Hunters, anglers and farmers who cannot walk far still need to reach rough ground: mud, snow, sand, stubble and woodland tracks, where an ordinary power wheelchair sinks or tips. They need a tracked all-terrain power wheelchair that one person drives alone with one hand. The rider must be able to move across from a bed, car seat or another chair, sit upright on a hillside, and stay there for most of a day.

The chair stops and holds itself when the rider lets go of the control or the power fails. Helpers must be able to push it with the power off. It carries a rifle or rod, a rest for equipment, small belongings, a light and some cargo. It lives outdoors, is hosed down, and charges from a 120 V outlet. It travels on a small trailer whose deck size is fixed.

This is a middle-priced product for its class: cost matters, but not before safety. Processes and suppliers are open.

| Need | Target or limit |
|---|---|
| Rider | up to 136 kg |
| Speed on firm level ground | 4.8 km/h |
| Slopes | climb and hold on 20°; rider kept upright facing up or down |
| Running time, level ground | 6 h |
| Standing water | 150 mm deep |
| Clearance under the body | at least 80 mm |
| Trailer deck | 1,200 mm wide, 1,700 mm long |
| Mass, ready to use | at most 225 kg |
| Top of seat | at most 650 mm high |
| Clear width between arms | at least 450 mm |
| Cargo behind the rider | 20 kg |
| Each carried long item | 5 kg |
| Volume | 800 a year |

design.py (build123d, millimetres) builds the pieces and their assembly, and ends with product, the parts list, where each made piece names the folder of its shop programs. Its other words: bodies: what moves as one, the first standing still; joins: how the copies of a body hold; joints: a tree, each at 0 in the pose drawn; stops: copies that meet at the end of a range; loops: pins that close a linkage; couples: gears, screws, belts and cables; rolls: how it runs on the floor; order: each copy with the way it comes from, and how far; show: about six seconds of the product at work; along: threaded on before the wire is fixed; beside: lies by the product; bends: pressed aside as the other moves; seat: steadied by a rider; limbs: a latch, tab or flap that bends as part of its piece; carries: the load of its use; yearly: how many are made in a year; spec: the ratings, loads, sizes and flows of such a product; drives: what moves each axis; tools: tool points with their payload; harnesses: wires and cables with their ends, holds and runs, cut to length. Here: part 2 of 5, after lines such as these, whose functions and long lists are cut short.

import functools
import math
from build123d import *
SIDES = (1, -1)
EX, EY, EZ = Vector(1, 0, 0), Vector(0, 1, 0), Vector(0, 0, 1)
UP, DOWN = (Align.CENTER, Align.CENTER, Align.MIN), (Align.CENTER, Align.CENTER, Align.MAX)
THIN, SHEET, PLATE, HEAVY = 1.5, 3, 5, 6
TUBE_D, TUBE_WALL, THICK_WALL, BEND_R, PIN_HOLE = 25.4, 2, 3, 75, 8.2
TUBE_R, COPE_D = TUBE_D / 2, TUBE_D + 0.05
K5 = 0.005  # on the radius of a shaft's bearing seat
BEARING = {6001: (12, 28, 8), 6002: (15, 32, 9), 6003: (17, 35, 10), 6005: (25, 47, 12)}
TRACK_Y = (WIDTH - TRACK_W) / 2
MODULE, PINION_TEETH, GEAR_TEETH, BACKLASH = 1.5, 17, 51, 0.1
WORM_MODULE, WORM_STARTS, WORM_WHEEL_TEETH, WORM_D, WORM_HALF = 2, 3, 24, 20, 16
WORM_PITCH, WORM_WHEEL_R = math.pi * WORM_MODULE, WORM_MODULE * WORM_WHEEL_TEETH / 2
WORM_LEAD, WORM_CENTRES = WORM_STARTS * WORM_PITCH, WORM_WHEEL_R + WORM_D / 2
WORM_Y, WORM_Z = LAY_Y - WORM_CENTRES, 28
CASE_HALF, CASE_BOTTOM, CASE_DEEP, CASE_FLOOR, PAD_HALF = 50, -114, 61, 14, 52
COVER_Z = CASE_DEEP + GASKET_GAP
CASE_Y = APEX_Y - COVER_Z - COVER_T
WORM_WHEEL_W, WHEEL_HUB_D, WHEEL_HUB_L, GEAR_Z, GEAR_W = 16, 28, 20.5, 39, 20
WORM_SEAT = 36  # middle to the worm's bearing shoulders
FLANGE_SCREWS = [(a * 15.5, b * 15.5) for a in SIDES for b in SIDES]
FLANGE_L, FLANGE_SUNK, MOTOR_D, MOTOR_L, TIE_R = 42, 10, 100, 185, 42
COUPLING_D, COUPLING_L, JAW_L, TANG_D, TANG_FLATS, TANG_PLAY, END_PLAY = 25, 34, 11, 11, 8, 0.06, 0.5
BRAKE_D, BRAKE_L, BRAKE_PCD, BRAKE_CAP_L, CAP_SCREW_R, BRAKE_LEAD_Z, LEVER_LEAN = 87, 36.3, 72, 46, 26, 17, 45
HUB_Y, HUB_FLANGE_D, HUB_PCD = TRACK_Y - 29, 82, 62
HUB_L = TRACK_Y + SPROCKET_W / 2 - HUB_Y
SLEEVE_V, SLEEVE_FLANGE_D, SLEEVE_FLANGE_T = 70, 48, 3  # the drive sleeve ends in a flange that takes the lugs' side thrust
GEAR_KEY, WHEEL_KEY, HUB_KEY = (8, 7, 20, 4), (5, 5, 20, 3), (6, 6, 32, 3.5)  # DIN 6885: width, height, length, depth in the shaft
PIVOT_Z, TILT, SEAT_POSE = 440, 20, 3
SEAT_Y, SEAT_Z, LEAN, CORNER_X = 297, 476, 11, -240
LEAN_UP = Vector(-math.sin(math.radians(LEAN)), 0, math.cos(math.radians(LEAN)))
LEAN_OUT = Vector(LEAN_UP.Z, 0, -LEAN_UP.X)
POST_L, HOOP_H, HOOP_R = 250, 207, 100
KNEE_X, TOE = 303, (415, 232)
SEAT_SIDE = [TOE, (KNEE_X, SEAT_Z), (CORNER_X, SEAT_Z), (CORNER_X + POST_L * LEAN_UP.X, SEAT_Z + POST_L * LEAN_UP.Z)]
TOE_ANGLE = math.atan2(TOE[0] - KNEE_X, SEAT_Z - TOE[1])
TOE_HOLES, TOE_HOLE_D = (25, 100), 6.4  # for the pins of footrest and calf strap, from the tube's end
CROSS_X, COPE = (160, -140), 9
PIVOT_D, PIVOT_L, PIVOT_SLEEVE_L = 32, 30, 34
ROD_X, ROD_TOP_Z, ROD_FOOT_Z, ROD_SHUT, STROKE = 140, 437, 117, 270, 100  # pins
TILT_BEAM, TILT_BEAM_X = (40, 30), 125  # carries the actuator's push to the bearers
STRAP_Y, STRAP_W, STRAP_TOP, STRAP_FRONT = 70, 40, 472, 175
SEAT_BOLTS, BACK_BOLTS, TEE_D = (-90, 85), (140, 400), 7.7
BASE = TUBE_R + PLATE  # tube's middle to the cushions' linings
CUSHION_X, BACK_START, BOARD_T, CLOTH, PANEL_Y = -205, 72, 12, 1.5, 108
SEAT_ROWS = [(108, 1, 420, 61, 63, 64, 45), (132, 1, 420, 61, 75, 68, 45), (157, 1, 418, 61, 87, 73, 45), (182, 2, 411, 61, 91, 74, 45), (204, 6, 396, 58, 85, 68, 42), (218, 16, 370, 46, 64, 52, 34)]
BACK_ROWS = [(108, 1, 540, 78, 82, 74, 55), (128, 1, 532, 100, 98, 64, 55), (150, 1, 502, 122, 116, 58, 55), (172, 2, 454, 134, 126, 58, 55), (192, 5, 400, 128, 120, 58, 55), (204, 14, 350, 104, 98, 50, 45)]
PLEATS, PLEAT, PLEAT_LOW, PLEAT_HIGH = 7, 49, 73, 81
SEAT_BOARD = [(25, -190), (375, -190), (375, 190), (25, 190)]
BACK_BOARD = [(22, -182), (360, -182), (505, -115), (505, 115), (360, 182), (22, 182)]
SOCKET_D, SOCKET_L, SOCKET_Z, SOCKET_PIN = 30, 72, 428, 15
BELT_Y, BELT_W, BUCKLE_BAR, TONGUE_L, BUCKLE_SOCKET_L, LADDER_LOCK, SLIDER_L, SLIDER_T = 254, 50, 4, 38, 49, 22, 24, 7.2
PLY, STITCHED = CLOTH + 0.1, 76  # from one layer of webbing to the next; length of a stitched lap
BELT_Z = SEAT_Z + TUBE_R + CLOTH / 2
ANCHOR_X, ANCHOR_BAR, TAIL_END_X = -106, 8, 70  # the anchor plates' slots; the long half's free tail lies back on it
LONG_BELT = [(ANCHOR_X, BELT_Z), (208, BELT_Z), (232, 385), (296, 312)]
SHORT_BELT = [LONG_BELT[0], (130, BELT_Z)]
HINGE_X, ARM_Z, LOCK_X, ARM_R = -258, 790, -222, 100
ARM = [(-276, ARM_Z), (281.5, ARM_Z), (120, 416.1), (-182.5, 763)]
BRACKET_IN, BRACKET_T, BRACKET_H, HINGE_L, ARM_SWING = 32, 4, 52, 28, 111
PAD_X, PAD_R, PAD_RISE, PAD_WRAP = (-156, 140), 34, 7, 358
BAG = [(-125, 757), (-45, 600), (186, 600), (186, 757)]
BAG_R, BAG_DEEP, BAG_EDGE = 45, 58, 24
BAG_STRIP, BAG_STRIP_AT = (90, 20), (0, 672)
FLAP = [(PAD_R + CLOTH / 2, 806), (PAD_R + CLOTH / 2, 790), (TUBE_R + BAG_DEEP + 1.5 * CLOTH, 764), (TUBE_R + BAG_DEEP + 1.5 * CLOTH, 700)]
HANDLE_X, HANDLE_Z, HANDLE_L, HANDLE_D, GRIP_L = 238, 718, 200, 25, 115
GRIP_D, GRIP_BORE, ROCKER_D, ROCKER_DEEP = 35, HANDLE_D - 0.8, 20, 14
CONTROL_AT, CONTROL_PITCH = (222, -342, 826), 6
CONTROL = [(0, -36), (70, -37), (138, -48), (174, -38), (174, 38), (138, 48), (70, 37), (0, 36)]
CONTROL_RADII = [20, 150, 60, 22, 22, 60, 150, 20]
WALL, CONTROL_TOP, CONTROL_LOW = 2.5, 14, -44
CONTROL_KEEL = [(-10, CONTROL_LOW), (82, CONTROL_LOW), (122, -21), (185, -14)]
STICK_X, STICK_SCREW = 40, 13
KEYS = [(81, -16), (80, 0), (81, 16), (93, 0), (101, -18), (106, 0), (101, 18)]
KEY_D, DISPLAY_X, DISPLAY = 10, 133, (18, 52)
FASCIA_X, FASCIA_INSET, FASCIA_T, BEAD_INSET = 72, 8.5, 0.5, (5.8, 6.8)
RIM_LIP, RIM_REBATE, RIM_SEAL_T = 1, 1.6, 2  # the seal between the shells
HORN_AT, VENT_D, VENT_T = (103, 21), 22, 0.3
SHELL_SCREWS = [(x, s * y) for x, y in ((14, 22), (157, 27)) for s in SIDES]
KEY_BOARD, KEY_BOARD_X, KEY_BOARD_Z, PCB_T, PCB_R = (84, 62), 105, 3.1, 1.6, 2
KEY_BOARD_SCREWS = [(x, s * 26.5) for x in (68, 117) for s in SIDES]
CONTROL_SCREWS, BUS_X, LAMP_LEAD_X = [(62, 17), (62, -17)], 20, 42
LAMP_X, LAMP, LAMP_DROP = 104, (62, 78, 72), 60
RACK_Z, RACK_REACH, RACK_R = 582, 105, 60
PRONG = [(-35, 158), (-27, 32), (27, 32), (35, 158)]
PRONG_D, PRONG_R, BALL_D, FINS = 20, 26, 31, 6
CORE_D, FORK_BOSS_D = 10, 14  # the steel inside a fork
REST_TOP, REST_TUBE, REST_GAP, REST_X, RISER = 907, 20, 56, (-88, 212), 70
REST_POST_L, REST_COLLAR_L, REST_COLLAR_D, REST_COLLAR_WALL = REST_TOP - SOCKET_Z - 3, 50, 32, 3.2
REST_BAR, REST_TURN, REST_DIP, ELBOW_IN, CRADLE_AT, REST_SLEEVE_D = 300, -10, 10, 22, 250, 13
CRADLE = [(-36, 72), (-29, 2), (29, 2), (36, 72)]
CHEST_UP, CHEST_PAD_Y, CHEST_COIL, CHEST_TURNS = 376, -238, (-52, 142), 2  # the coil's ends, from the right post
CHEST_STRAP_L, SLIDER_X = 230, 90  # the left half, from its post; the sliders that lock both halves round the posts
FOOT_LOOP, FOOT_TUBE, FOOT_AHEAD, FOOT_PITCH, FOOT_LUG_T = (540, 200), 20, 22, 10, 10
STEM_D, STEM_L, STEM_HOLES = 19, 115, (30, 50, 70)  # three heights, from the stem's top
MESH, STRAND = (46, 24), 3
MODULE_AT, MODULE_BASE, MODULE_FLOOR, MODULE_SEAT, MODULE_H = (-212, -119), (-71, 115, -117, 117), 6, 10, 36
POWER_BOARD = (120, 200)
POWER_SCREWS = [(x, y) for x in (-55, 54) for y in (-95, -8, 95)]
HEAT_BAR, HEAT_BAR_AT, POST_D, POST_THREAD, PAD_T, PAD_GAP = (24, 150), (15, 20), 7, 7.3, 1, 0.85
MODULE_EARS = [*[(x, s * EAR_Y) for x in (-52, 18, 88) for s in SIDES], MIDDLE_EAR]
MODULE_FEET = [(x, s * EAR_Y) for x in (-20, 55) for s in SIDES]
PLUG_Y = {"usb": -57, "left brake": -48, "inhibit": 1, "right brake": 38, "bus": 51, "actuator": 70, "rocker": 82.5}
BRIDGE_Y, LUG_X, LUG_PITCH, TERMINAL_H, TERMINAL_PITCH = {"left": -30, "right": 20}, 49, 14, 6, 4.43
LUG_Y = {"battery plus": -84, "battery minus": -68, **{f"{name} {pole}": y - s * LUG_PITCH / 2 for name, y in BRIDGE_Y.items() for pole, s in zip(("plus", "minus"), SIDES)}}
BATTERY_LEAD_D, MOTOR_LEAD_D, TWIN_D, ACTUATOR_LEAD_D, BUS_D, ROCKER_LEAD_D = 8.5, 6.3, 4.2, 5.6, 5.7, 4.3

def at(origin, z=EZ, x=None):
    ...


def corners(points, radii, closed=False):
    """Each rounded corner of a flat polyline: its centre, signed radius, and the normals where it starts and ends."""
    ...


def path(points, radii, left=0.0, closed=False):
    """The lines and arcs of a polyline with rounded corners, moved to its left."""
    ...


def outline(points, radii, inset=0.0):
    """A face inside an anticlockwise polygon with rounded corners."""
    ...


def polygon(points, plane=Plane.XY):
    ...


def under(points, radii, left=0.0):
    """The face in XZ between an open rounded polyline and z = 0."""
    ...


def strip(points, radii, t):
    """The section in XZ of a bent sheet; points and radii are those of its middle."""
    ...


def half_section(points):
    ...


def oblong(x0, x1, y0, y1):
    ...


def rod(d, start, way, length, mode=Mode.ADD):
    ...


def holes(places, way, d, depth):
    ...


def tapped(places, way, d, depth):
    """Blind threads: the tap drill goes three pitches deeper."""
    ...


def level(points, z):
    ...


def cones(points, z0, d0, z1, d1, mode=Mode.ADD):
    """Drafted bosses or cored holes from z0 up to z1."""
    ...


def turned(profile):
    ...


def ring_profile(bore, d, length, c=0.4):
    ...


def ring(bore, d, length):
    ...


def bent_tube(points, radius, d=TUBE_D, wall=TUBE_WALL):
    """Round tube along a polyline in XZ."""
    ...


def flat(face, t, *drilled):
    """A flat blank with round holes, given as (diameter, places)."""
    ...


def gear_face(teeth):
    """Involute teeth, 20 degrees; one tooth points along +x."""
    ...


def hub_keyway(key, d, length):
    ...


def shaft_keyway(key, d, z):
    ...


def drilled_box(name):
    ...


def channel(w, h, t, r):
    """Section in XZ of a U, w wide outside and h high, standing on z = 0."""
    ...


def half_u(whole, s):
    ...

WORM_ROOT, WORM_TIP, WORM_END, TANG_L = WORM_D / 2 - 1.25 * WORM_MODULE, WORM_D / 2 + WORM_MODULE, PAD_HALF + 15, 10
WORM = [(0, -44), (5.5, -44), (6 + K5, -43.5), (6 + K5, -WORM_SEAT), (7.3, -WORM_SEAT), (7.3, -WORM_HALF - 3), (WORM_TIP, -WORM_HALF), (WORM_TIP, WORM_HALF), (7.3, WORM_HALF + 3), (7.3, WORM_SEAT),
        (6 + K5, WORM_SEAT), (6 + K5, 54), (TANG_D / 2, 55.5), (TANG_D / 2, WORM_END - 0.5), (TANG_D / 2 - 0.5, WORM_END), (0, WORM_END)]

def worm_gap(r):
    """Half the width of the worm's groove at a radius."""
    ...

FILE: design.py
@functools.cache
def make_worm():
    over = WORM_TIP + 0.3
    section = half_section([(WORM_ROOT, -worm_gap(WORM_ROOT)), (over, -worm_gap(over)), (over, worm_gap(over)), (WORM_ROOT, worm_gap(WORM_ROOT))])
    groove = Solid.sweep(section, Wire([Edge.make_helix(WORM_LEAD, WORM_LEAD, WORM_D / 2)]), is_frenet=True)
    with BuildPart() as piece:
        revolve(half_section(WORM).rotate(Axis.Z, 90), Axis.Z)
        for start in range(WORM_STARTS):
            for turn in range(-2, 2):
                add(Pos(0, 0, turn * WORM_LEAD) * Rot(0, 0, start * 360 / WORM_STARTS) * groove, mode=Mode.SUBTRACT)
        with Locations(*[(s * (TANG_FLATS / 2 + 5), 0, WORM_END) for s in SIDES]):
            Box(10, 20, TANG_L, align=DOWN, mode=Mode.SUBTRACT)
    return piece.part


def bore_with_lead_in(d, length):
    return half_section([(0, 0), (d / 2 + 0.4, 0), (d / 2, 0.4), (d / 2, length - 0.4), (d / 2 + 0.4, length), (0, length)])


def wheel_gap(z):
    """The room that the worm's thread sweeps out as it rolls through the wheel, at z from the wheel's middle."""
    floor = WORM_CENTRES - math.sqrt((WORM_TIP + WORM_MODULE / 4) ** 2 - z ** 2)

    def flank(r, s):
        angles = []
        for a in (math.acos(floor / r) * k / 40 for k in range(-40, 41)):
            along, off = r * math.sin(a), WORM_CENTRES - r * math.cos(a)
            thread = WORM_LEAD * math.atan2(z, off) / math.tau + s * (WORM_PITCH / 2 + BACKLASH - worm_gap(math.hypot(off, z)))
            angles.append(a + (thread - along) / WORM_WHEEL_R)
        return Vector(r, 0, z).rotate(Axis.Z, math.degrees(max(angles) if s > 0 else min(angles)))

    radii = [floor + (WORM_WHEEL_R + 1.4 * WORM_MODULE - floor) * (k / 7) ** 1.5 for k in range(8)]
    a, b = ([flank(r, s) for r in radii] for s in SIDES)
    return Wire([Edge.make_spline(a), Edge.make_line(a[-1], b[-1]), Edge.make_spline(b[::-1]), Edge.make_line(b[0], a[0])])


def make_worm_wheel():
    """Throated: its teeth wrap round the worm and bear along lines."""
    gap = Pos(0, 0, WORM_WHEEL_W / 2) * Solid.make_loft([wheel_gap((WORM_WHEEL_W + 0.8) * k / 6) for k in range(-3, 4)])
    with BuildPart() as piece:
        Cylinder(WORM_WHEEL_R + 1.25 * WORM_MODULE, WORM_WHEEL_W, align=UP)
        with Locations((0, 0, WORM_WHEEL_W / 2)):
            Torus(WORM_CENTRES, WORM_D / 2 - WORM_MODULE, mode=Mode.SUBTRACT)
        with PolarLocations(0, WORM_WHEEL_TEETH, 180 / WORM_WHEEL_TEETH):
            add(gap, mode=Mode.SUBTRACT)
        Cylinder(WHEEL_HUB_D / 2, WHEEL_HUB_L, align=UP)
        revolve(bore_with_lead_in(15, WHEEL_HUB_L), Axis.Z, mode=Mode.SUBTRACT)
        hub_keyway(WHEEL_KEY, 15, WHEEL_HUB_L)
    return piece.part


PINION_TIP, WHEEL_TOP, GEAR_TOP = MODULE * (PINION_TEETH / 2 + 1), WORM_Z + WORM_WHEEL_W / 2, GEAR_Z + GEAR_W
LAY_SHAFT = [(0, 5), (7, 5), (7.5 + K5, 5.5), (7.5 + K5, WHEEL_TOP), (10, WHEEL_TOP), (10, GEAR_Z), (PINION_TIP, GEAR_Z), (PINION_TIP, GEAR_TOP), (10, GEAR_TOP), (10, COVER_Z), (7.5 + K5, COVER_Z), (7.5 + K5, 70), (7, 70.5), (0, 70.5)]
SHAFT_STEP, SHAFT_END, SHAFT_THREAD = HUB_Y - CASE_Y, TRACK_Y + SLEEVE_V - CASE_Y - 1, 26
OUTPUT_SHAFT = [(0, 4), (8, 4), (8.5 + K5, 4.5), (8.5 + K5, CASE_FLOOR), (11, CASE_FLOOR), (11, CASE_FLOOR + 2), (15, CASE_FLOOR + 6), (15, GEAR_Z), (12.5 + K5, GEAR_Z), (12.5 + K5, SHAFT_STEP - 1.5), (12, SHAFT_STEP),
                (9.99, SHAFT_STEP), (9.99, SHAFT_END - 1), (9, SHAFT_END), (0, SHAFT_END)]
LAY_KEYS = [(WHEEL_KEY, 15, WHEEL_TOP - WHEEL_HUB_L / 2)]
OUTPUT_KEYS = [(GEAR_KEY, 25, GEAR_Z + GEAR_W / 2), (HUB_KEY, 20, SHAFT_STEP + HUB_L / 2)]


def make_lay_shaft():
    with BuildPart() as piece:
        revolve(half_section([(min(r, 10.5), z) for r, z in LAY_SHAFT]), Axis.Z)
        extrude(Pos(0, 0, GEAR_Z) * gear_face(PINION_TEETH), GEAR_W, dir=EZ)
        extrude(shaft_keyway(*LAY_KEYS[0]), 5, mode=Mode.SUBTRACT)
    return piece.part


def make_output_gear():
    with BuildPart() as piece:
        extrude(gear_face(GEAR_TEETH), GEAR_W, dir=EZ)
        revolve(bore_with_lead_in(25, GEAR_W), Axis.Z, mode=Mode.SUBTRACT)
        hub_keyway(GEAR_KEY, 25, GEAR_W)
    return piece.part


def make_output_shaft():
    with BuildPart() as piece:
        revolve(half_section(OUTPUT_SHAFT), Axis.Z)
        for key in OUTPUT_KEYS:
            extrude(shaft_keyway(*key), 5, mode=Mode.SUBTRACT)
        tapped([(0, 0, SHAFT_END)], -EZ, 10, SHAFT_THREAD)
    return piece.part


LAY_SPACER = (15.1, 20, WHEEL_TOP - WHEEL_HUB_L - CASE_FLOOR)
GEAR_SPACER = ring_profile(25.1, 31.5, COVER_Z - GEAR_TOP, 0.3)
SPIGOT = PAD_HALF - WORM_SEAT - BEARING[6001][2]
MOTOR_FLANGE = [(11.5, -SPIGOT), (13.4, -SPIGOT), (13.98, 0.6 - SPIGOT), (13.98, 0), (28, 0), (28, FLANGE_L - 11), (MOTOR_D / 2 - 1, FLANGE_L - 11), (MOTOR_D / 2, FLANGE_L - 10), (MOTOR_D / 2, FLANGE_L),
                (14.5, FLANGE_L), (14, FLANGE_L - 0.5), (14, 3), (8, 3), (8, 0), (11, 0), (11, 0.5 - SPIGOT)]  # seat for a 12 x 22 x 7 seal
WORM_CAP = [(0, -4), (11, -4), (11, 0.2 - SPIGOT), (13.4, 0.2 - SPIGOT), (13.98, 0.8 - SPIGOT), (13.98, 0), (28, 0), (28, 7), (27, 8), (0, 8)]
TIE_BOLTS = [(0, s * TIE_R) for s in SIDES]
RING_CORD, RING_Z, GROOVE_D, GROOVE_W = 1.5, -4, 25.6, 2  # O-ring 25 x 1.5 on each spigot, squeezed 20%
RING_GROOVE = oblong(GROOVE_D / 2, 15, RING_Z - GROOVE_W / 2, RING_Z + GROOVE_W / 2)


def make_lay_spacer():
    return ring(*LAY_SPACER)


def make_gear_spacer():
    return turned(GEAR_SPACER)


def make_motor_flange():
    with BuildPart() as piece:
        revolve(half_section(MOTOR_FLANGE) - half_section(RING_GROOVE), Axis.Z)
        holes(level(FLANGE_SCREWS, 0), EZ, 5.5, FLANGE_L)
        holes(level(FLANGE_SCREWS, FLANGE_L), -EZ, 9.5, FLANGE_SUNK)
        holes(level(TIE_BOLTS, 0), EZ, 6, FLANGE_L)
    return piece.part


def make_worm_cap():
    with BuildPart() as piece:
        revolve(half_section(WORM_CAP) - half_section(RING_GROOVE), Axis.Z)
        holes(level(FLANGE_SCREWS, 0), EZ, 5.5, 8)
    return piece.part


def tang(d, flats):
    with BuildSketch() as section:
        Circle(d / 2)
        Rectangle(flats, d, mode=Mode.INTERSECT)
    return section.sketch


def coupling_jaw():
    """A sector of 45 degrees, from z = 0."""
    return Solid.revolve(half_section(oblong(6, COUPLING_D / 2, 0, JAW_L)), 45, Axis.Z).rotate(Axis.Z, 22.5)


def make_coupling_hub():
    """The steel jaws of the two hubs overlap, so they still drive and brake if the spider is lost."""
    with BuildPart() as piece:
        Cylinder(COUPLING_D / 2, JAW_L, align=UP)
        extrude(tang(TANG_D + TANG_PLAY, TANG_FLATS + TANG_PLAY), JAW_L, mode=Mode.SUBTRACT)
        with Locations((0, 0, JAW_L)), PolarLocations(0, 2):
            add(coupling_jaw())
    return piece.part


def make_motor_coupling():
    """The spider between the jaws."""
    with BuildPart() as piece:
        Cylinder(COUPLING_D / 2 - 0.2, JAW_L - 1, align=UP)
        with PolarLocations(0, 4):
            add(coupling_jaw(), mode=Mode.SUBTRACT)
    return piece.part


BRAKE_SCREWS = [tuple(Vector(BRAKE_PCD / 2, 0).rotate(Axis.Z, a))[:2] for a in (60, 180, 300)]
CAP_SCREWS = [(0, s * CAP_SCREW_R) for s in SIDES]
GLAND_Z = MOTOR_L - 20


def make_motor_stator():
    r = MOTOR_D / 2
    with BuildPart() as piece:
        revolve(half_section([(6.05, -1), (13.98, -1), (13.98, 0), (r, 0), (r, MOTOR_L - 40), (r - 1, MOTOR_L - 39), (r, MOTOR_L - 38), (r, MOTOR_L), (6.05, MOTOR_L),
                              (6.05, MOTOR_L - 12), (33, MOTOR_L - 12), (33, 10), (6.05, 10)]), Axis.Z)
        rod(20, (r - 3, 0, GLAND_Z), EX, 11)  # gland
        holes(level(TIE_BOLTS, 0), EZ, 6.4, MOTOR_L)
        holes(level(TIE_BOLTS, MOTOR_L), -EZ, 11, 10)
        holes(level(BRAKE_SCREWS, MOTOR_L), -EZ, 4, 11)
    return piece.part


def make_motor_armature():
    shoulder, core = WORM_END - TANG_L + COUPLING_L + END_PLAY - PAD_HALF - FLANGE_L, MOTOR_L - 52
    with BuildPart() as piece:  # shaft, winding, core and commutator
        revolve(half_section([(0, shoulder), (6, shoulder), (6, 10.1), (9, 10.1), (9, 14), (28, 18), (28, 28), (32.3, 28), (32.3, core), (28, core), (28, core + 10), (16, core + 14), (16, core + 34), (9, core + 34),
                              (9, MOTOR_L - 12.1), (6, MOTOR_L - 12.1), (6, MOTOR_L), (5.5, MOTOR_L), (5.5, MOTOR_L + 18), (0, MOTOR_L + 18)]), Axis.Z)
        extrude(tang(TANG_D, TANG_FLATS), shoulder - END_PLAY - TANG_L)
        with Locations((5, 0, MOTOR_L + 9)):  # the brake hub's key
            Box(4, 4, 14)
    return piece.part


def make_brake_magnet():
    with BuildPart() as piece:  # coil body with its armature plate
        revolve(half_section([(12.5, 6.05), (BRAKE_D / 2 - 0.5, 6.05), (BRAKE_D / 2 - 0.5, 11), (BRAKE_D / 2, 11.2), (BRAKE_D / 2, BRAKE_L - 1), (BRAKE_D / 2 - 1, BRAKE_L), (6.05, BRAKE_L),
                              (6.05, 30), (10, 30), (10, 24), (0, 24), (0, 20), (12.5, 20)]), Axis.Z)
        for place in level(BRAKE_SCREWS, 0):
            rod(8, place, EZ, 7)
        holes(level(BRAKE_SCREWS, 0), EZ, 4.3, BRAKE_L)
        holes(level(CAP_SCREWS, BRAKE_L), -EZ, 4, 8)
    return piece.part


def make_brake_disc():
    with BuildPart() as piece:
        revolve(half_section([(5.5, 0), (31, 0), (31, 6), (12, 6), (12, 18), (5.5, 18)]), Axis.Z)
        hub_keyway((4, 4, 14, 2.5), 11, 18)
    return piece.part


LEVER_Z = BRAKE_CAP_L + 2
LEAD_NOTCH, LOBE_R = [(-6, 0), (6, 0), (5, 23), (-5, 23)], 10


def make_brake_release_cam():
    with BuildPart() as piece:
        revolve(half_section([(0, 24), (10, 24), (10, 30), (6, 30), (6, LEVER_Z), (0, LEVER_Z)]), Axis.Z)
        extrude(Pos(0, 0, LEVER_Z) * tang(10, 7), SHEET - 0.2)
        with BuildSketch(Plane.XY.offset(BRAKE_L + 1)):  # a lobe holds the switch shut while the brake is on
            SlotOverall(2 * LOBE_R, 4)
        extrude(amount=4.4)
        holes([(0, 0, LEVER_Z + SHEET)], -EZ, 5, 11)
    return piece.part


def make_brake_switch():
    """In series with the coil: it opens in freewheel, and the controller then refuses to drive."""
    with BuildPart() as piece:
        with Locations((LOBE_R + 7, 0, 0)):
            Box(10, 20, 6.4, align=UP)
        rod(4, (LOBE_R, 0, 3.2), EX, 2)
    return piece.part


def make_brake_lever():
    """Leans inboard, clear of the track; it is turned over for the right side."""
    return flat(outline([(-11, -11), (11, -11), (6, 72), (-6, 72)], [10, 10, 5.5, 5.5]).rotate(Axis.Z, -LEVER_LEAN) - tang(10.2, 7.2), SHEET)


def make_brake_grommet():
    """Fills the cap's notch round the brake's lead."""
    cap = make_brake_cap()
    with BuildPart() as piece:
        extrude(polygon(oblong(MOTOR_D / 2 - 5, MOTOR_D / 2 + 1.5, -8, 8)), 25, dir=EZ)
        add(cap, mode=Mode.SUBTRACT)
        holes([(0, 0, BRAKE_LEAD_Z)], EX, TWIN_D, MOTOR_D)
    return piece.part


def make_brake_cap():
    r = MOTOR_D / 2
    with BuildPart() as piece:
        revolve(half_section([(r, 0), (r - 1, BRAKE_CAP_L - 3), (r - 4, BRAKE_CAP_L), (6.4, BRAKE_CAP_L), (6.4, BRAKE_CAP_L - WALL), (r - 5, BRAKE_CAP_L - WALL), (r - 1 - WALL, BRAKE_CAP_L - 4), (r - WALL, 0)]), Axis.Z)
        cones(CAP_SCREWS, BRAKE_L, 12.5, BRAKE_CAP_L - 1, 13)
        cones(CAP_SCREWS, BRAKE_L + WALL, 8.2, BRAKE_CAP_L, 8.6, Mode.SUBTRACT)
        holes(level(CAP_SCREWS, BRAKE_L), EZ, 4.5, WALL)
        extrude(polygon(LEAD_NOTCH, Plane.YZ), r, dir=EX, mode=Mode.SUBTRACT)
    return piece.part


# ---------------------------------------------------------------- seat frame

TOE_UP = Vector(-math.sin(TOE_ANGLE), 0, math.cos(TOE_ANGLE))
TOE_OUT = EY.cross(TOE_UP)
FOOTREST_HOLES = [Vector(TOE[0], 0, TOE[1]) + TOE_UP * h + TOE_OUT * TUBE_R for h in TOE_HOLES]
HOOP = [(-SEAT_Y, 0), (-SEAT_Y, HOOP_H), (SEAT_Y, HOOP_H), (SEAT_Y, 0)]
CROSS_HALF = SEAT_Y - TUBE_R + COPE


def on_back(up, out=0.0, y=0.0):
    """A point measured up the back posts from the seat rails, and forward of them."""
    return Vector(CORNER_X, y, SEAT_Z) + LEAN_UP * up + LEAN_OUT * out


def make_seat_side():
    """Footrest down-tube, seat rail and back post in one."""
    with BuildPart() as piece:
        add(bent_tube(SEAT_SIDE, BEND_R, wall=THICK_WALL))
        holes([p + TOE_OUT for p in FOOTREST_HOLES], -TOE_OUT, TOE_HOLE_D, TUBE_D + 2)
    return piece.part


def make_back_hoop():
    return bent_tube(HOOP, HOOP_R)


def make_seat_cross_tube():
    """Coped to the rails; the holes take the lap belt's bolts."""
    with BuildPart() as piece:
        with Locations(at((-CROSS_HALF, 0, 0), EX)):
            add(ring(TUBE_D - 2 * THICK_WALL, TUBE_D, 2 * CROSS_HALF))
        holes([(s * SEAT_Y, 0, -TUBE_D) for s in SIDES], EZ, COPE_D, 2 * TUBE_D)
        holes([(s * BELT_Y, -TUBE_D, 0) for s in SIDES], EY, 6.5, 2 * TUBE_D)
    return piece.part


def make_seat_bearer():
    """Runs between the cross tubes and carries the pivot boss"""
    h = SEAT_Z - PIVOT_Z
    with BuildPart() as piece:
        with BuildSketch():
            add(outline([(CROSS_X[1], h - 20), (0, -30), (CROSS_X[0], h - 20), (CROSS_X[0], h + 9), (CROSS_X[1], h + 9)], [3, 40, 3, 1, 1]))
            with Locations(*[(x, h) for x in CROSS_X]):
                Circle(TUBE_R + 0.05, mode=Mode.SUBTRACT)
            Circle(PIVOT_D / 2 + 0.15, mode=Mode.SUBTRACT)
        extrude(amount=HEAVY)
    return piece.part


PIVOT_BOSS = ring_profile(23, PIVOT_D, PIVOT_L, 0.5)  # H7 for two flanged bushes
PIVOT_SLEEVE = ring_profile(10.1, 20, PIVOT_SLEEVE_L)  # bright bar, h9; clamped to the tower
HINGE_SLEEVE = ring_profile(10.1, 16, HINGE_L)


def make_pivot_boss():
    return turned(PIVOT_BOSS)


def make_pivot_sleeve():
    return turned(PIVOT_SLEEVE)


def make_tilt_beam():
    return drilled_box("tilt_beam")


def make_actuator_lug():
    """Welded under the tilt beam and to the front cross tube"""
    tube, x, z = (CROSS_X[0] - ROD_X, SEAT_Z - ROD_TOP_Z), TILT_BEAM_X - ROD_X, SEAT_Z + TUBE_R - TILT_BEAM[1] - ROD_TOP_Z
    with BuildPart() as piece:
        with BuildSketch():
            add(outline([(-9, -10), (8, -10), (tube[0] + 14, tube[1] - 8), tube, (x + TILT_BEAM[0] / 2, z), (x - TILT_BEAM[0] / 2, z)], [9.5, 9.5, 2, 1, 3, 1]))
            with Locations(tube):
                Circle(TUBE_R + 0.05, mode=Mode.SUBTRACT)
            Circle(5.15, mode=Mode.SUBTRACT)
        extrude(amount=PLATE)
    return piece.part


def make_cushion_strap():
    """Carries seat and back boards"""
    mid = TUBE_R + PLATE / 2
    knee, top = on_back(mid * (1 - LEAN_OUT.Z) / LEAN_UP.Z, mid), on_back(STRAP_TOP, mid)
    with BuildPart() as piece:
        extrude(strip([(STRAP_FRONT, knee.Z), (knee.X, knee.Z), (top.X, top.Z)], 10 + PLATE / 2, PLATE), STRAP_W / 2, both=True)
        holes([(x, 0, SEAT_Z) for x in SEAT_BOLTS], EZ, 7.5, BASE + 1)
        holes([on_back(up) for up in BACK_BOLTS], LEAN_OUT, 7.5, BASE + 1)
    return piece.part


def pinned_tube(d, length, hole):
    with BuildPart() as piece:
        add(ring(d - 2 * TUBE_WALL, d, length))
        holes([(0, -d, hole)], EY, PIN_HOLE, 2 * d)
    return piece.part


def make_accessory_socket():
    return pinned_tube(SOCKET_D, SOCKET_L, SOCKET_PIN)


def make_socket_pad():
    return flat(outline(oblong(-18, 18, -20, 22), 4), HEAVY)


BRACKET_UP = (ARM_Z - SEAT_Z - 11) / LEAN_UP.Z
BRACKET = at(on_back(BRACKET_UP, -TUBE_R - BRACKET_T), LEAN_OUT, EY)


def hinge_bracket():
    """Wraps round the back of the post; the arm's hinge bolt and lock pin pass through both cheeks."""
    hinge, lock = ((BRACKET.inverse() * Pos(x, -50, ARM_Z)).position for x in (HINGE_X, LOCK_X))
    with BuildPart() as piece:
        extrude(channel(BRACKET_IN + 2 * BRACKET_T, lock.Z + 15, BRACKET_T, BRACKET_T), BRACKET_H / 2, both=True)
        fillet(piece.edges().filter_by(Axis.X).group_by(Axis.Z)[-1], 18)
        holes([hinge], EX, 10.3, 100)
        holes([lock], EX, 8.3, 100)
    return piece.part


def make_left_hinge_cheek():
    return half_u(hinge_bracket(), 1)


def make_right_hinge_cheek():
    return half_u(hinge_bracket(), -1)


# ---------------------------------------------------------------- cushions

def side_line(row):
    _, x0, x1, low, mid, high, r = row
    return [(x0, 0), (x0, low), (0.55 * x1, mid), (x1, high), (x1, 0)], [15, 400, r]


def bolster(rows, skin):
    """The bolster on the +y side, out to the cloth's outside (skin 1) or inside (-1)."""
    shifts = [(0, 1), (-0.2, 0.95), (-0.15, 0.9), (0, 0.95), (0.5, 0.9), (1, 0.55)]  # of each row, square to the surface
    sections, t = [], skin * CLOTH / 2
    for before, (y, start, end, *depths), after, (across, out) in zip([rows[1], *rows], rows, [*rows[1:], rows[-1]], shifts):
        taper = (before[2] - after[2]) / (after[0] - before[0] or 1)
        end += t * max(math.hypot(1, taper) - taper * across - out, -0.5)
        sections.append(Pos(0, y + across * t, 0) * under(*side_line((y, start, end, *depths)), out * t).outer_wire())
    return Solid.make_loft(sections)


def pleat_line():
    points, radii = [(1, 0), (1, PLEAT_HIGH)], [15]
    for x in (k * PLEAT for k in range(1, PLEATS)):
        points += [(x - 10, PLEAT_HIGH), (x, PLEAT_LOW), (x + 10, PLEAT_HIGH)]
        radii += [24, 3, 24]
    seam = PLEATS * PLEAT
    return points + [(seam - 13, PLEAT_HIGH), (seam - 3, PLEAT_LOW + 2), (seam, PLEAT_LOW + 2)], radii + [24, 3]


def head_line():
    seam, (_, _, top, _, _, depth, r) = PLEATS * PLEAT, BACK_ROWS[0]
    return [(seam, PLEAT_LOW + 2), (seam + 3, PLEAT_LOW + 2), (seam + 24, PLEAT_HIGH + 2), (top, depth), (top, 0)], [3, 60, r]


def panel(points, radii):
    with BuildPart() as piece:
        extrude(strip(points, radii, CLOTH), PANEL_Y, both=True)
    return piece.part


def bolster_cover(rows, s):
    with BuildPart() as piece:
        add(bolster(rows, 1))
        add(bolster(rows, -1), mode=Mode.SUBTRACT)
        if s < 0:
            mirror(about=Plane.XZ, mode=Mode.REPLACE)
    return piece.part


def cushion(rows, lines, board):
    with BuildPart() as piece:
        add(bolster(rows, -1))
        mirror(about=Plane.XZ)
        for line in lines:
            extrude(under(*line, -CLOTH / 2), PANEL_Y, both=True)
        extrude(outline(board, 30), BOARD_T, dir=EZ, mode=Mode.SUBTRACT)
    return piece.part


def make_seat_foam():
    return cushion(SEAT_ROWS, [side_line(SEAT_ROWS[0])], SEAT_BOARD)


def make_back_foam():
    return cushion(BACK_ROWS, [pleat_line(), head_line()], BACK_BOARD)


def make_seat_panel():
    return panel(*side_line(SEAT_ROWS[0]))


def make_pleated_panel():
    return panel(*pleat_line())


def make_head_panel():
    return panel(*head_line())


def make_left_seat_cover():
    return bolster_cover(SEAT_ROWS, 1)


def make_right_seat_cover():
    return bolster_cover(SEAT_ROWS, -1)


def make_left_back_cover():
    return bolster_cover(BACK_ROWS, -1)


def make_right_back_cover():
    return bolster_cover(BACK_ROWS, 1)


def lining(rows, bolts):
    """Flat cloth under the board; the covers' edges are sewn to it all round."""
    t = CLOTH / 2
    rim = [*[(end + t, y + t) for y, _, end, *_ in rows], *[(start - t, y + t) for y, start, *_ in rows[:1:-1]]]
    return flat(polygon([*rim, *[(x, -y) for x, y in rim[::-1]]]), CLOTH, (8, bolts))


def make_seat_lining():
    return lining(SEAT_ROWS, SEAT_NUTS)


def make_back_lining():
    return lining(BACK_ROWS, BACK_NUTS)


SEAT_NUTS = [(x - CUSHION_X, s * STRAP_Y) for x in SEAT_BOLTS for s in SIDES]
BACK_NUTS = [(up - BACK_START, s * STRAP_Y) for up in BACK_BOLTS for s in SIDES]


def make_seat_board():
    return flat(outline(SEAT_BOARD, 30), BOARD_T, (TEE_D, SEAT_NUTS))


def make_back_board():
    return flat(outline(BACK_BOARD, 30), BOARD_T, (TEE_D, BACK_NUTS))


def belt_end(points):
    """The middle of the buckle's bar, and the belt's direction there."""
    ahead = (Vector(points[-1]) - Vector(points[-2])).normalized()
    return Vector(points[-1]) + EZ.cross(ahead) * (BUCKLE_BAR + CLOTH) / 2, ahead


def webbing(points, radii):
    with BuildPart() as piece:
        extrude(strip(points, radii, CLOTH), BELT_W / 2, both=True)
    return piece.part


def round_buckle(points):
    """Points and radii of a belt's end that goes round the buckle's bar and lies back on itself."""
    (bar, u), r = belt_end(points), (BUCKLE_BAR + CLOTH) / 2
    return [bar + u * a + EZ.cross(u) * b for a, b in ((r, -r), (r, r), (-5, r), (-16, PLY - r), (-16 - STITCHED, PLY - r))], [r, r, 8, 8]


def round_anchor():
    """Likewise for the end that is stitched round an anchor plate's bar."""
    r = (SHEET + CLOTH) / 2 + 0.1
    return [(ANCHOR_X + a, BELT_Z + b) for a, b in ((ANCHOR_BAR + 13 + STITCHED, PLY), (ANCHOR_BAR + 13, PLY), (ANCHOR_BAR + 2, 2 * r), (-r, 2 * r), (-r, 0))], [8, 8, r, r]


def make_belt_anchor():
    """Drawn from its bolt"""
    x, half = ANCHOR_X - CROSS_X[1], BELT_W / 2 + 8
    side = [(-12, 10), (x - 11, half), (x + ANCHOR_BAR, half)]
    return flat(outline([*[(u, -v) for u, v in side], *side[::-1]], 6) - outline(oblong(x - 5, x, -BELT_W / 2 - 2, BELT_W / 2 + 2), 2), SHEET, (6.5, [(0, 0)]))


def make_long_lap_belt():
    """Its free tail runs back through the tongue's ladder lock: the closed belt is set from 0.55 to 1.2 m."""
    (start, first), (end, last), radii = round_anchor(), round_buckle(LONG_BELT), [22, 120]
    tail = [(Vector(p) + (m + n) * (PLY / (1 + m.dot(n))), abs(r - PLY)) for p, (_, r, m, n) in zip(LONG_BELT[1:], corners(LONG_BELT, radii))][::-1]
    return webbing([*start, *LONG_BELT[1:-1], *end[:-1], *[p for p, _ in tail], (TAIL_END_X, BELT_Z + PLY)], [*first, *radii, *last, *[r for _, r in tail]])


def make_short_lap_belt():
    (start, first), (end, last) = round_anchor(), round_buckle(SHORT_BELT)
    return webbing(start + end, first + last)


LOOP_R = TUBE_R + CLOTH / 2
TUBE_LOOP = [(48 + STITCHED, PLY - LOOP_R), (48, PLY - LOOP_R), (15.5, LOOP_R), (-LOOP_R, LOOP_R), (-LOOP_R, -LOOP_R)]  # webbing round a tube at the origin, running on along +x
TUBE_LOOP_RADII = [8, 8, LOOP_R, LOOP_R]
CHEST_RUNS = [[(0, -LOOP_R), (x, -LOOP_R)] for x in (2 * SEAT_Y - CHEST_STRAP_L - TONGUE_L - BUCKLE_SOCKET_L, CHEST_STRAP_L)]


def make_chest_belt():
    """The long half, stowed in a coil round the right post and buckled behind the backrest; unwound, the belt closes at up to 1.4 m."""
    (out, inward), (end, last), coil = CHEST_COIL, round_buckle(CHEST_RUNS[0]), []
    for t in (k * PLY for k in range(1, CHEST_TURNS + 1)):
        coil += [(inward + t, coil[-1][1] if coil else -LOOP_R), (inward + t, LOOP_R + t), (out - t, LOOP_R + t), (out - t, -LOOP_R - 2.5 - t)]
    radii = [11 + k // 4 * PLY for k in range(len(coil))]
    return webbing([*TUBE_LOOP, *coil, (inward, coil[-1][1]), (inward + 35, -LOOP_R), *end], [*TUBE_LOOP_RADII, *radii, 20, 20, *last])


def make_chest_strap():
    """The short half, on the left post"""
    end, last = round_buckle(CHEST_RUNS[1])
    return webbing(TUBE_LOOP + end, TUBE_LOOP_RADII + last)


def make_calf_strap():
    """Its stitched loops slide over the down-tubes and are pinned there; its front is printed NO STEP."""
    half = [(x - SEAT_Y, z) for x, z in TUBE_LOOP]
    with BuildPart() as piece:
        add(webbing([*half, *[(-x, z) for x, z in half[::-1]]], TUBE_LOOP_RADII + TUBE_LOOP_RADII[::-1]))
        holes([(s * SEAT_Y, 0, -TUBE_D) for s in SIDES], EZ, TOE_HOLE_D, 2 * TUBE_D)
    return piece.part


def make_chest_pad():
    with BuildPart() as piece:
        extrude(outline([(-32, -62), (32, -62), (24, 48), (-24, 48)], 20), 15, both=True)
        fillet(piece.edges().filter_by(Plane.XY), 11)
    return piece.part


# ---------------------------------------------------------------- arms

ARM_HOLES = [(HINGE_X, 16.25), (LOCK_X, 8.3)]


def make_arm_loop():
    with BuildPart() as piece:
        add(bent_tube(ARM, ARM_R, wall=THICK_WALL))
        for x, d in ARM_HOLES:
            holes([(x, -TUBE_D, ARM_Z)], EY, d, 2 * TUBE_D)
    return piece.part


def make_arm_gusset():
    """Closes the loop between the tube's end and its own top run"""
    end, way = Vector(ARM[3]), (Vector(ARM[3]) - Vector(ARM[2])).normalized()
    across, top = EZ.cross(way), ARM_Z - TUBE_R
    points = [end + across * TUBE_R, end + across * ((top - end.Y) / across.Y), Vector(end.X - 24, top)]
    return flat(outline([p - end for p in points], 0.6), HEAVY)


def make_hinge_sleeve():
    return turned(HINGE_SLEEVE)


def make_arm_foam():
    with BuildPart() as piece:
        with BuildSketch(Plane.YZ):
            Circle(PAD_R - CLOTH)
            with Locations((0, -PAD_RISE - 20)):
                SlotCenterToCenter(40, TUBE_D, rotation=90, mode=Mode.SUBTRACT)
        extrude(amount=(PAD_X[1] - PAD_X[0]) / 2, both=True)
    return piece.part


def make_arm_cover():
    """Wraps round the foam and closes underneath."""
    with BuildPart() as piece:
        revolve(half_section(oblong(PAD_R - CLOTH, PAD_R, 0, PAD_X[1] - PAD_X[0])), Axis.Z, PAD_WRAP)
    return piece.part


def make_arm_cover_end():
    with BuildPart() as piece:
        with BuildSketch():
            Circle(PAD_R)
            with Locations((0, -PAD_RISE - 20)):
                SlotCenterToCenter(40, TUBE_D + 0.6, rotation=90, mode=Mode.SUBTRACT)
        extrude(amount=CLOTH)
    return piece.part


def pouch_body(inset, top):
    """The inside or outside of a bag, drawn from the arm's x = 0 on its top edge."""
    (xa, za), (xb, zb), (xc, _), _ = BAG
    far = 100
    rim = [(xa - far * (xb - xa) / (za - zb), far), (xb, zb - za), (xc, zb - za), (xc, far)]
    with BuildPart() as body:
        extrude(outline(rim, [30, BAG_R, BAG_R, 30], inset), BAG_DEEP - inset, dir=EZ)
        fillet(body.edges().group_by(Axis.Z)[-1], BAG_EDGE - inset)
        split(bisect_by=Plane.XZ.offset(-top))
    return body.part


def pouch(s):
    with BuildPart() as piece:
        add(pouch_body(0, 0))
        add(pouch_body(CLOTH, 1), mode=Mode.SUBTRACT)
        if s > 0:
            mirror(about=Plane.YZ, mode=Mode.REPLACE)
    return piece.part


def make_left_bag():
    return pouch(1)


def make_right_bag():
    return pouch(-1)


def make_bag_back():
    top = ARM_Z + PAD_RISE - math.sqrt(PAD_R ** 2 - TUBE_R ** 2)
    rim = [*BAG, (PAD_X[1], top), (BAG[0][0], top)]
    return flat(outline([(x, z - BAG[0][1]) for x, z in rim], [2, BAG_R, BAG_R, 2, 2, 2]), CLOTH)


def make_bag_flap():
    with BuildPart() as piece:
        extrude(strip([(y, z - ARM_Z) for y, z in FLAP], 14, CLOTH), (BAG[3][0] - BAG[0][0]) / 2 - 8, both=True)
        fillet(piece.edges().filter_by(Axis.X).group_by(Axis.Z)[0], 45)
    return piece.part


def make_bag_strip():
    """Hook-and-loop tape on the bag's face."""
    w, h = BAG_STRIP
    return flat(outline(oblong(-w / 2, w / 2, -h / 2, h / 2), 2), CLOTH)


def make_handle_plate():
    return flat(outline(oblong(-50, 16, 0, 58), 8), PLATE)


def make_grab_handle():
    return ring(HANDLE_D - 2 * THIN, HANDLE_D, HANDLE_L - 2 * THIN)


def make_handle_top():
    return ring(ROCKER_D, HANDLE_D, THIN)  # the rocker's panel


def make_handle_bottom():
    return ring(8, HANDLE_D, THIN)  # takes an 8 mm grommet


def make_handle_grip():
    return ring(GRIP_BORE, GRIP_D, GRIP_L)

# ---------------------------------------------------------------- hand control and light

def make_control_bracket():
    """Drawn in the hand control's frame; its leg is welded to the right arm."""
    t = BRACKET_T
    y, z = -SEAT_Y - TUBE_R - CONTROL_AT[1] - t / 2, CONTROL_LOW - t / 2
    with BuildPart() as piece:
        extrude(Pos(-32, 0, 0) * strip([(-28, z), (y, z), (y, z - 58)], 1.5 * t, t).rotate(Axis.Z, 90), 78, dir=EX)
        chamfer(piece.edges().filter_by(Axis.Y).group_by(Axis.Z)[0].sort_by(Axis.X)[-1], 34)
        extrude(Pos(0, 0, CONTROL_LOW) * outline(oblong(40, LAMP_X + 16, -28, 23), [1, 16, 16, 1]), t, dir=-EZ)
        for d, places in ((22, [(BUS_X, 0)]), (4.6, CONTROL_SCREWS), (8.5, [(LAMP_X, 0)])):
            holes(level(places, CONTROL_LOW), -EZ, d, t)
        with BuildSketch(Plane.XY.offset(CONTROL_LOW)), Locations(((BUS_X + LAMP_LEAD_X) / 2, 0)):  # the lamp's plug passes the large hole, and its lead slides along this slot
            SlotCenterToCenter(LAMP_LEAD_X - BUS_X, 8)
        extrude(amount=-t, mode=Mode.SUBTRACT)
    return piece.part


def control_loft(steps):
    return Solid.make_loft([Pos(0, 0, z) * outline(CONTROL, CONTROL_RADII, inset).outer_wire() for z, inset in steps], ruled=True)


def control_top_body(wall):
    return control_loft([(0, wall), (CONTROL_TOP - 4 - 0.4 * wall, wall + 0.6), (CONTROL_TOP - wall, 5 + 0.4 * wall)])


def control_bottom_body(wall):
    keel = under(CONTROL_KEEL, 25, wall)
    return control_loft([(0, wall), (CONTROL_LOW - 1, wall + 4)]) & Solid.extrude(Pos(0, -60, 0) * keel, EY * 120)


STICK_SCREWS = [(STICK_X + a * STICK_SCREW, b * STICK_SCREW) for a in SIDES for b in SIDES]
ROOF = CONTROL_TOP - WALL


def control_band(outer, inner):
    return outline(CONTROL, CONTROL_RADII, outer) - outline(CONTROL, CONTROL_RADII, inner)


def fascia_face(play=0.0):
    return outline(CONTROL, CONTROL_RADII, FASCIA_INSET + play) - Face(Wire.make_circle(FASCIA_X + play))


def make_fascia():
    return flat(fascia_face(0.3), FASCIA_T, (KEY_D + 0.8, KEYS))


def make_control_seal():
    return flat(control_band(RIM_LIP + 0.1, WALL + 0.4), RIM_SEAL_T)


def make_control_top():
    with BuildPart() as piece:
        add(control_top_body(0))
        add(control_top_body(WALL), mode=Mode.SUBTRACT)
        for places, z in ((SHELL_SCREWS, 0), (KEY_BOARD_SCREWS, KEY_BOARD_Z + PCB_T)):
            cones(places, z, 5.8, ROOF + 0.5, 6.2)
            cones(places, z, 2.4, ROOF + 0.5, 2.15, Mode.SUBTRACT)
        for d, places in ((KEY_D + 0.6, KEYS), (20, [(STICK_X, 0)]), (3.4, STICK_SCREWS)):
            holes(level(places, ROOF), EZ, d, WALL)
        with BuildSketch(Plane.XY.offset(ROOF)), Locations((DISPLAY_X, 0)):
            RectangleRounded(*DISPLAY, 3)
        extrude(amount=WALL, mode=Mode.SUBTRACT)
        for face in (fascia_face(), control_band(*BEAD_INSET)):
            extrude(Pos(0, 0, CONTROL_TOP) * face, FASCIA_T, dir=-EZ, mode=Mode.SUBTRACT)
    return piece.part


def screw_wells(grow=0.0, mode=Mode.ADD):
    cones(SHELL_SCREWS, CONTROL_LOW - 1, 8.4 + 2 * grow, grow - WALL, 6.6 + 2 * grow, mode)


def make_control_bottom():
    with BuildPart() as piece:
        add(control_bottom_body(WALL / 2))
        with BuildPart(mode=Mode.INTERSECT):
            screw_wells(WALL)
            cones(CONTROL_SCREWS, CONTROL_LOW, 8.8, CONTROL_LOW + 12, 8.4)
        add(control_bottom_body(0) - control_bottom_body(WALL))
        screw_wells(mode=Mode.SUBTRACT)
        holes(level(SHELL_SCREWS, 0), -EZ, 3.3, WALL)
        holes(level(CONTROL_SCREWS, CONTROL_LOW), EZ, 3.3, 12)
        for x, d in ((BUS_X, 12.2), (LAMP_LEAD_X, 6)):
            holes([(x, 0, CONTROL_LOW)], EZ, d, WALL)
        holes([(HORN_AT[0] + x, HORN_AT[1] + y, CONTROL_LOW) for x in (-5, 0, 5) for y in (-5, 0, 5)], EZ, 2.5, -CONTROL_LOW)  # under the horn, behind a vent patch
        extrude(control_band(RIM_LIP, WALL + 1), RIM_REBATE, dir=-EZ, mode=Mode.SUBTRACT)
    return piece.part


KEYPAD, KEYPAD_T, KEYPAD_RIM, KEYPAD_BEAD = oblong(71.5, 114.5, -26.5, 26.5), 1.5, 2, 0.8


def make_keypad():
    """Lies 0.3 over the switches, which close in 0.25. Its rim stands on the board, which squeezes its bead against the roof all round."""
    rim = outline(KEYPAD, 5) - outline(KEYPAD, 5, KEYPAD_RIM)
    with BuildPart() as piece:
        extrude(outline(KEYPAD, 5), KEYPAD_T, dir=EZ)
        cones(KEYS, KEYPAD_T, KEY_D, KEYPAD_T + WALL + 1.5, KEY_D - 0.4)
        fillet(piece.edges().group_by(Axis.Z)[-1], 1)
        extrude(rim, ROOF - KEYPAD_T - KEY_BOARD_Z - PCB_T, dir=-EZ)
        extrude(outline(KEYPAD, 5, 0.4) - outline(KEYPAD, 5, KEYPAD_RIM - 0.4), KEYPAD_T + KEYPAD_BEAD, dir=EZ)
    return piece.part


def make_key_board():
    w, h = KEY_BOARD
    return flat(outline(oblong(-w / 2, w / 2, -h / 2, h / 2), PCB_R), PCB_T, (3.2, [(x - KEY_BOARD_X, y) for x, y in KEY_BOARD_SCREWS]))


def make_display():
    with BuildPart() as piece:
        Box(DISPLAY[0] + 4, DISPLAY[1] + 4, ROOF - KEY_BOARD_Z - PCB_T - 0.2, align=UP)
        with BuildSketch():
            RectangleRounded(DISPLAY[0] - 0.6, DISPLAY[1] - 0.6, 3)
        extrude(amount=CONTROL_TOP - KEY_BOARD_Z - PCB_T - FASCIA_T - 0.3)
    return piece.part


STICK_L, KNOB_Z = 54, 36
STICK_BALL = 7  # the stick's ball lies this far under the roof


def make_joystick_base():
    with BuildPart() as piece:
        with BuildSketch():
            RectangleRounded(34, 34, 4)
        extrude(amount=-24)
        with Locations((0, 0, -STICK_BALL)):
            Sphere(6.05, mode=Mode.SUBTRACT)
            Cone(3, 7, STICK_BALL, align=UP, mode=Mode.SUBTRACT)
        holes([(x - STICK_X, y, 0) for x, y in STICK_SCREWS], -EZ, 3, 7)
    return piece.part


def make_joystick_stick():
    with BuildPart() as piece:
        Sphere(6)
        Cylinder(2.5, STICK_L, align=UP)
    return piece.part


def make_joystick_knob():
    return turned([(0, STICK_L), (2.4, STICK_L), (2.4, KNOB_Z), (11.5, KNOB_Z), (11.3, 39), (8, 65), (5.5, 68), (0, 68.5)])


BOOT = [(25, 0), (25, 5), (19, 7.5), (23, 10), (23, 12), (17, 14.5), (21, 17), (20, 20), (8, 25), (2.3, 25)]
BOOT_INSIDE = [(2.3, 23.6), (7.6, 23.6), (18.6, 19), (19, 17.4), (14.4, 14.5), (21.4, 11), (16.4, 7.5), (23.5, 4), (23.5, 0)]


def make_joystick_boot():
    return turned(BOOT + BOOT_INSIDE)


def make_bus_socket():
    return turned([(0, -12), (6, -12), (6, -3), (9, -3), (9, 0), (6, 0), (6, 7), (0, 7)])


def make_socket_nut():
    with BuildPart() as piece:
        hexagon(14, 0, 3)
        holes([(0, 0, 0)], EZ, 12, 3)
    return piece.part


LENSES = [at((LAMP[0] / 2 - 3, a * 14, b * 14), EX) for a in SIDES for b in SIDES]


def make_work_light():
    """Four lenses look along +x; the case is finned behind its bezel."""
    deep, w, h = LAMP
    with BuildPart() as piece:
        with BuildSketch(Plane.YZ):
            RectangleRounded(w - 4, h - 4, 8)
        extrude(amount=deep / 2, both=True)
        with Locations(*[(-deep / 2, s * y, 0) for y in (9, 18, 27) for s in SIDES]):
            Box(36, 4.5, h, mode=Mode.SUBTRACT)
        with BuildSketch(Plane.YZ.offset(deep / 2)):
            RectangleRounded(w + 2, h + 2, 9)
        extrude(amount=-12)
        with BuildSketch(Plane.YZ.offset(deep / 2)):
            RectangleRounded(w - 16, h - 12, 9)
            with GridLocations(w - 8, (h - 14) / 2, 2, 3):
                Circle(2)
        extrude(amount=-3, mode=Mode.SUBTRACT)
        with Locations(*LENSES):
            add(make_light_lens(), mode=Mode.SUBTRACT)
        for s in SIDES:
            holes([(0, s * w / 2, 0)], EY * -s, 6, 10)
    return piece.part


def make_light_lens():
    return turned([(0, -4), (13.6, -4), (13.6, -2), (12.5, -2), (12.5, 2.5), (11, 2.5), (5, 0.8), (3.5, 2.5), (0, 3)])


def make_light_stirrup():
    with BuildPart() as piece:
        extrude(channel(LAMP[1] + 1, LAMP_DROP + 11, 2.5, 3), 12, both=True)
        fillet(piece.edges().filter_by(Axis.X).group_by(Axis.Z)[-1], 10)
        for s in SIDES:
            rod(10, (s * (LAMP[1] + 1) / 2, 0, LAMP_DROP), EX * s, 4)
            rod(6, (s * (LAMP[1] + 1) / 2, 0, LAMP_DROP), EX * -s, 10)
        holes([(0, 0, 0)], EZ, 8.5, 3)
    return piece.part


# ---------------------------------------------------------------- accessories

RACK_ARM = [(0, 0), (0, RACK_Z - SOCKET_Z), (RACK_REACH + 18, RACK_Z - SOCKET_Z)]
FORK_BOSS_L = PRONG[1][1] - CORE_D / 2
FORK_BOSS = ring_profile(8, FORK_BOSS_D, FORK_BOSS_L)


def make_rack_arm():
    with BuildPart() as piece:
        add(bent_tube(RACK_ARM, RACK_R))
        holes([(0, -TUBE_D, SOCKET_PIN)], EY, PIN_HOLE, 2 * TUBE_D)
        holes([(RACK_REACH, 0, RACK_ARM[1][1] - TUBE_D)], EZ, PIN_HOLE, 2 * TUBE_D)
    return piece.part


def prong_x(z):
    (x1, z1), (x0, z0) = PRONG[3], PRONG[2]
    return x0 + (x1 - x0) * (z - z0) / (z1 - z0)


def prongs(d):
    line = Plane.XZ * Wire(path(PRONG, PRONG_R))
    with BuildPart() as piece:
        with BuildSketch(Plane(line @ 0, x_dir=(line % 0).cross(EY), z_dir=line % 0)):
            Circle(d / 2)
        sweep(path=line)
    return piece.part


def make_fork_core():
    return prongs(CORE_D)


def make_fork_boss():
    """Welded under the core; the stud draws it down on the rack arm, steel on steel."""
    return turned(FORK_BOSS)


def fork_insert():
    """Core and boss with their weld."""
    with BuildPart() as insert:
        add(make_fork_core())
        with Locations(at((0, 0, 0), EZ, EY)):
            Cylinder(FORK_BOSS_D / 2, FORK_BOSS_L + 2, align=UP)
    return insert.part


def rack_fork_body():
    line = Plane.XZ * Wire(path(PRONG, PRONG_R))
    with BuildPart() as body:
        add(prongs(PRONG_D))
        with Locations(at(line @ 0, line % 0, EY), at(line @ 1, line % 1, EY)):
            Sphere(BALL_D / 2)
        with Locations(at((0, 0, 0), EZ, EY)):
            Cone(12, 9, PRONG[1][1] - 2, align=UP)
        with Locations(*[(s * (prong_x(z) - 10), 0, z) for z in range(74, 74 + 10 * FINS, 10) for s in SIDES]):  # soft fins grip the stock
            Box(16, 10, 4)
    return body.part


def make_rack_fork():
    with BuildPart() as piece:
        add(rack_fork_body())
        add(fork_insert(), mode=Mode.SUBTRACT)
    return piece.part


STRAP_Z, STRAP_T = 140, 3


def make_rack_strap():
    x = prong_x(STRAP_Z + 1)
    with BuildPart() as piece:
        with BuildSketch():
            with Locations((9, 0)):
                SlotOverall(2 * x + 52, 8)
            with GridLocations(2 * x, 0, 2, 1):
                Circle(PRONG_D / 2 + 4)
                Circle(PRONG_D / 2, mode=Mode.SUBTRACT)
        extrude(amount=STRAP_T)
    return piece.part


def make_rest_post():
    return pinned_tube(TUBE_D, REST_POST_L, SOCKET_PIN)


def make_rest_collar():
    return ring(REST_COLLAR_D - 2 * REST_COLLAR_WALL, REST_COLLAR_D, REST_COLLAR_L)


def make_rest_rail():
    return drilled_box("rest_rail")


def make_rest_upright():
    return drilled_box("rest_upright")


def make_rest_riser():
    return drilled_box("rest_riser")


def make_rest_bar():
    return drilled_box("rest_bar")


REST_SLEEVE = ring_profile(8.3, REST_SLEEVE_D, REST_TUBE, 0.2)


def make_rest_sleeve():
    """Keeps a bolt from crushing the tube"""
    return turned(REST_SLEEVE)


def make_rest_cradle():
    with BuildPart() as piece:
        extrude(strip(CRADLE, 20, BRACKET_T), 14, both=True)
        holes([(0, 0, 0)], EZ, 8.5, BRACKET_T)
    return piece.part


FOOT_R = FOOT_LOOP[1] / 2 - 20
FOOTREST_LOOP = [(0.5, 0), (FOOT_LOOP[0] / 2, 0), (FOOT_LOOP[0] / 2, FOOT_LOOP[1]), (-FOOT_LOOP[0] / 2, FOOT_LOOP[1]), (-FOOT_LOOP[0] / 2, 0), (-0.5, 0)]  # its ends are butt-welded


def make_footrest_loop():
    return bent_tube(FOOTREST_LOOP, FOOT_R, FOOT_TUBE)


def make_footrest_mesh():
    (w, h), (a, b) = FOOT_LOOP, MESH
    shrink = 1 - STRAND * math.hypot(a, b) / (a * b)
    inside = lambda x, y: math.hypot(max(abs(x) - w / 2 + FOOT_R, 0), max(abs(y) - h / 2 + FOOT_R, 0)) < FOOT_R - 5
    tips = [(a / 2 * shrink, 0), (0, b / 2 * shrink), (-a / 2 * shrink, 0), (0, -b / 2 * shrink)]
    grid = [(i * a / 2, j * b / 2) for i in range(-12, 13) for j in range(-8, 9) if (i + j) % 2]
    with BuildPart() as piece:
        with BuildSketch():
            RectangleRounded(w, h, FOOT_R)
            with Locations(*[(x, y) for x, y in grid if all(inside(x + u, y + v) for u, v in tips)]):
                Polygon(*tips, align=None, mode=Mode.SUBTRACT)
        extrude(amount=SHEET)
    return piece.part


def make_footrest_lug():
    """Under the stem's foot, from which it is drawn, and the loop's end."""
    reach = FOOT_LOOP[0] / 2 - FOOT_TUBE / 2 - SEAT_Y
    return flat(outline([(-14, reach), (FOOT_AHEAD + 22, reach), (FOOT_AHEAD + 22, reach + FOOT_TUBE), (10, 13), (-14, 13)], [4, 4, 8, 12, 12]), FOOT_LUG_T)


STEM_LEAN = TOE_ANGLE - math.radians(FOOT_PITCH)


def make_footrest_stem():
    """Slides into a down-tube and is pinned at one of three heights."""
    with BuildPart() as piece:
        add(ring(STEM_D - 2 * THICK_WALL, STEM_D, STEM_L + STEM_D))
        split(bisect_by=Plane((0, 0, STEM_L), z_dir=(-math.sin(STEM_LEAN), 0, math.cos(STEM_LEAN))), keep=Keep.BOTTOM)
        holes([(-STEM_D, 0, z) for z in STEM_HOLES], EX, TOE_HOLE_D, 2 * STEM_D)
    return piece.part


# ---------------------------------------------------------------- power module and supply

def heat_bar_face():
    (w, h), (x, y) = HEAT_BAR, HEAT_BAR_AT
    return outline(oblong(x - w / 2, x + w / 2, y - h / 2, y + h / 2), 4)


def make_module_base():
    """The raised bar takes the transistors' heat through a pad."""
    with BuildPart() as piece:
        extrude(outline(oblong(*MODULE_BASE), 5), MODULE_FLOOR, dir=EZ)
        extrude(heat_bar_face(), MODULE_SEAT - PAD_GAP, dir=EZ)
        for place in level(POWER_SCREWS, 0):
            rod(POST_D, place, EZ, MODULE_SEAT)
        tapped(level(POWER_SCREWS, MODULE_SEAT), -EZ, 3, POST_THREAD)
        holes(level(MODULE_EARS + MODULE_FEET, 0), EZ, 4, MODULE_FLOOR)
    return piece.part


def make_thermal_pad():
    return flat(heat_bar_face(), PAD_T)


def make_power_board():
    w, h = POWER_BOARD
    pegs = [(53.5, PLUG_Y["actuator"]), *[(55.5, PLUG_Y[name]) for name in ("left brake", "right brake", "inhibit", "bus", "rocker")]]  # of the Mini-Fit and Micro-Fit sockets
    legs = [(LUG_X + a * TERMINAL_PITCH, y + b * TERMINAL_PITCH) for y in LUG_Y.values() for a in (-1, 0, 1) for b in (-1, 0, 1)]
    return flat(outline(oblong(-w / 2, w / 2, -h / 2, h / 2), PCB_R), PCB_T, (3.2, POWER_SCREWS), (3, pegs), (1.85, legs))


def make_module_terminal():
    with BuildPart() as piece:
        Box(10, 10, TERMINAL_H, align=UP)
        with GridLocations(TERMINAL_PITCH, TERMINAL_PITCH, 3, 3):
            Box(1.1, 1.1, PCB_T + 1, align=DOWN)
        holes([(0, 0, TERMINAL_H)], -EZ, 5, 2 * TERMINAL_H)
    return piece.part


def tapered(box, r, steps):
    """A rounded block through (z, inset) steps."""
    return Solid.make_loft([Pos(0, 0, z) * outline(oblong(*box), r, inset).outer_wire() for z, inset in steps], ruled=True)
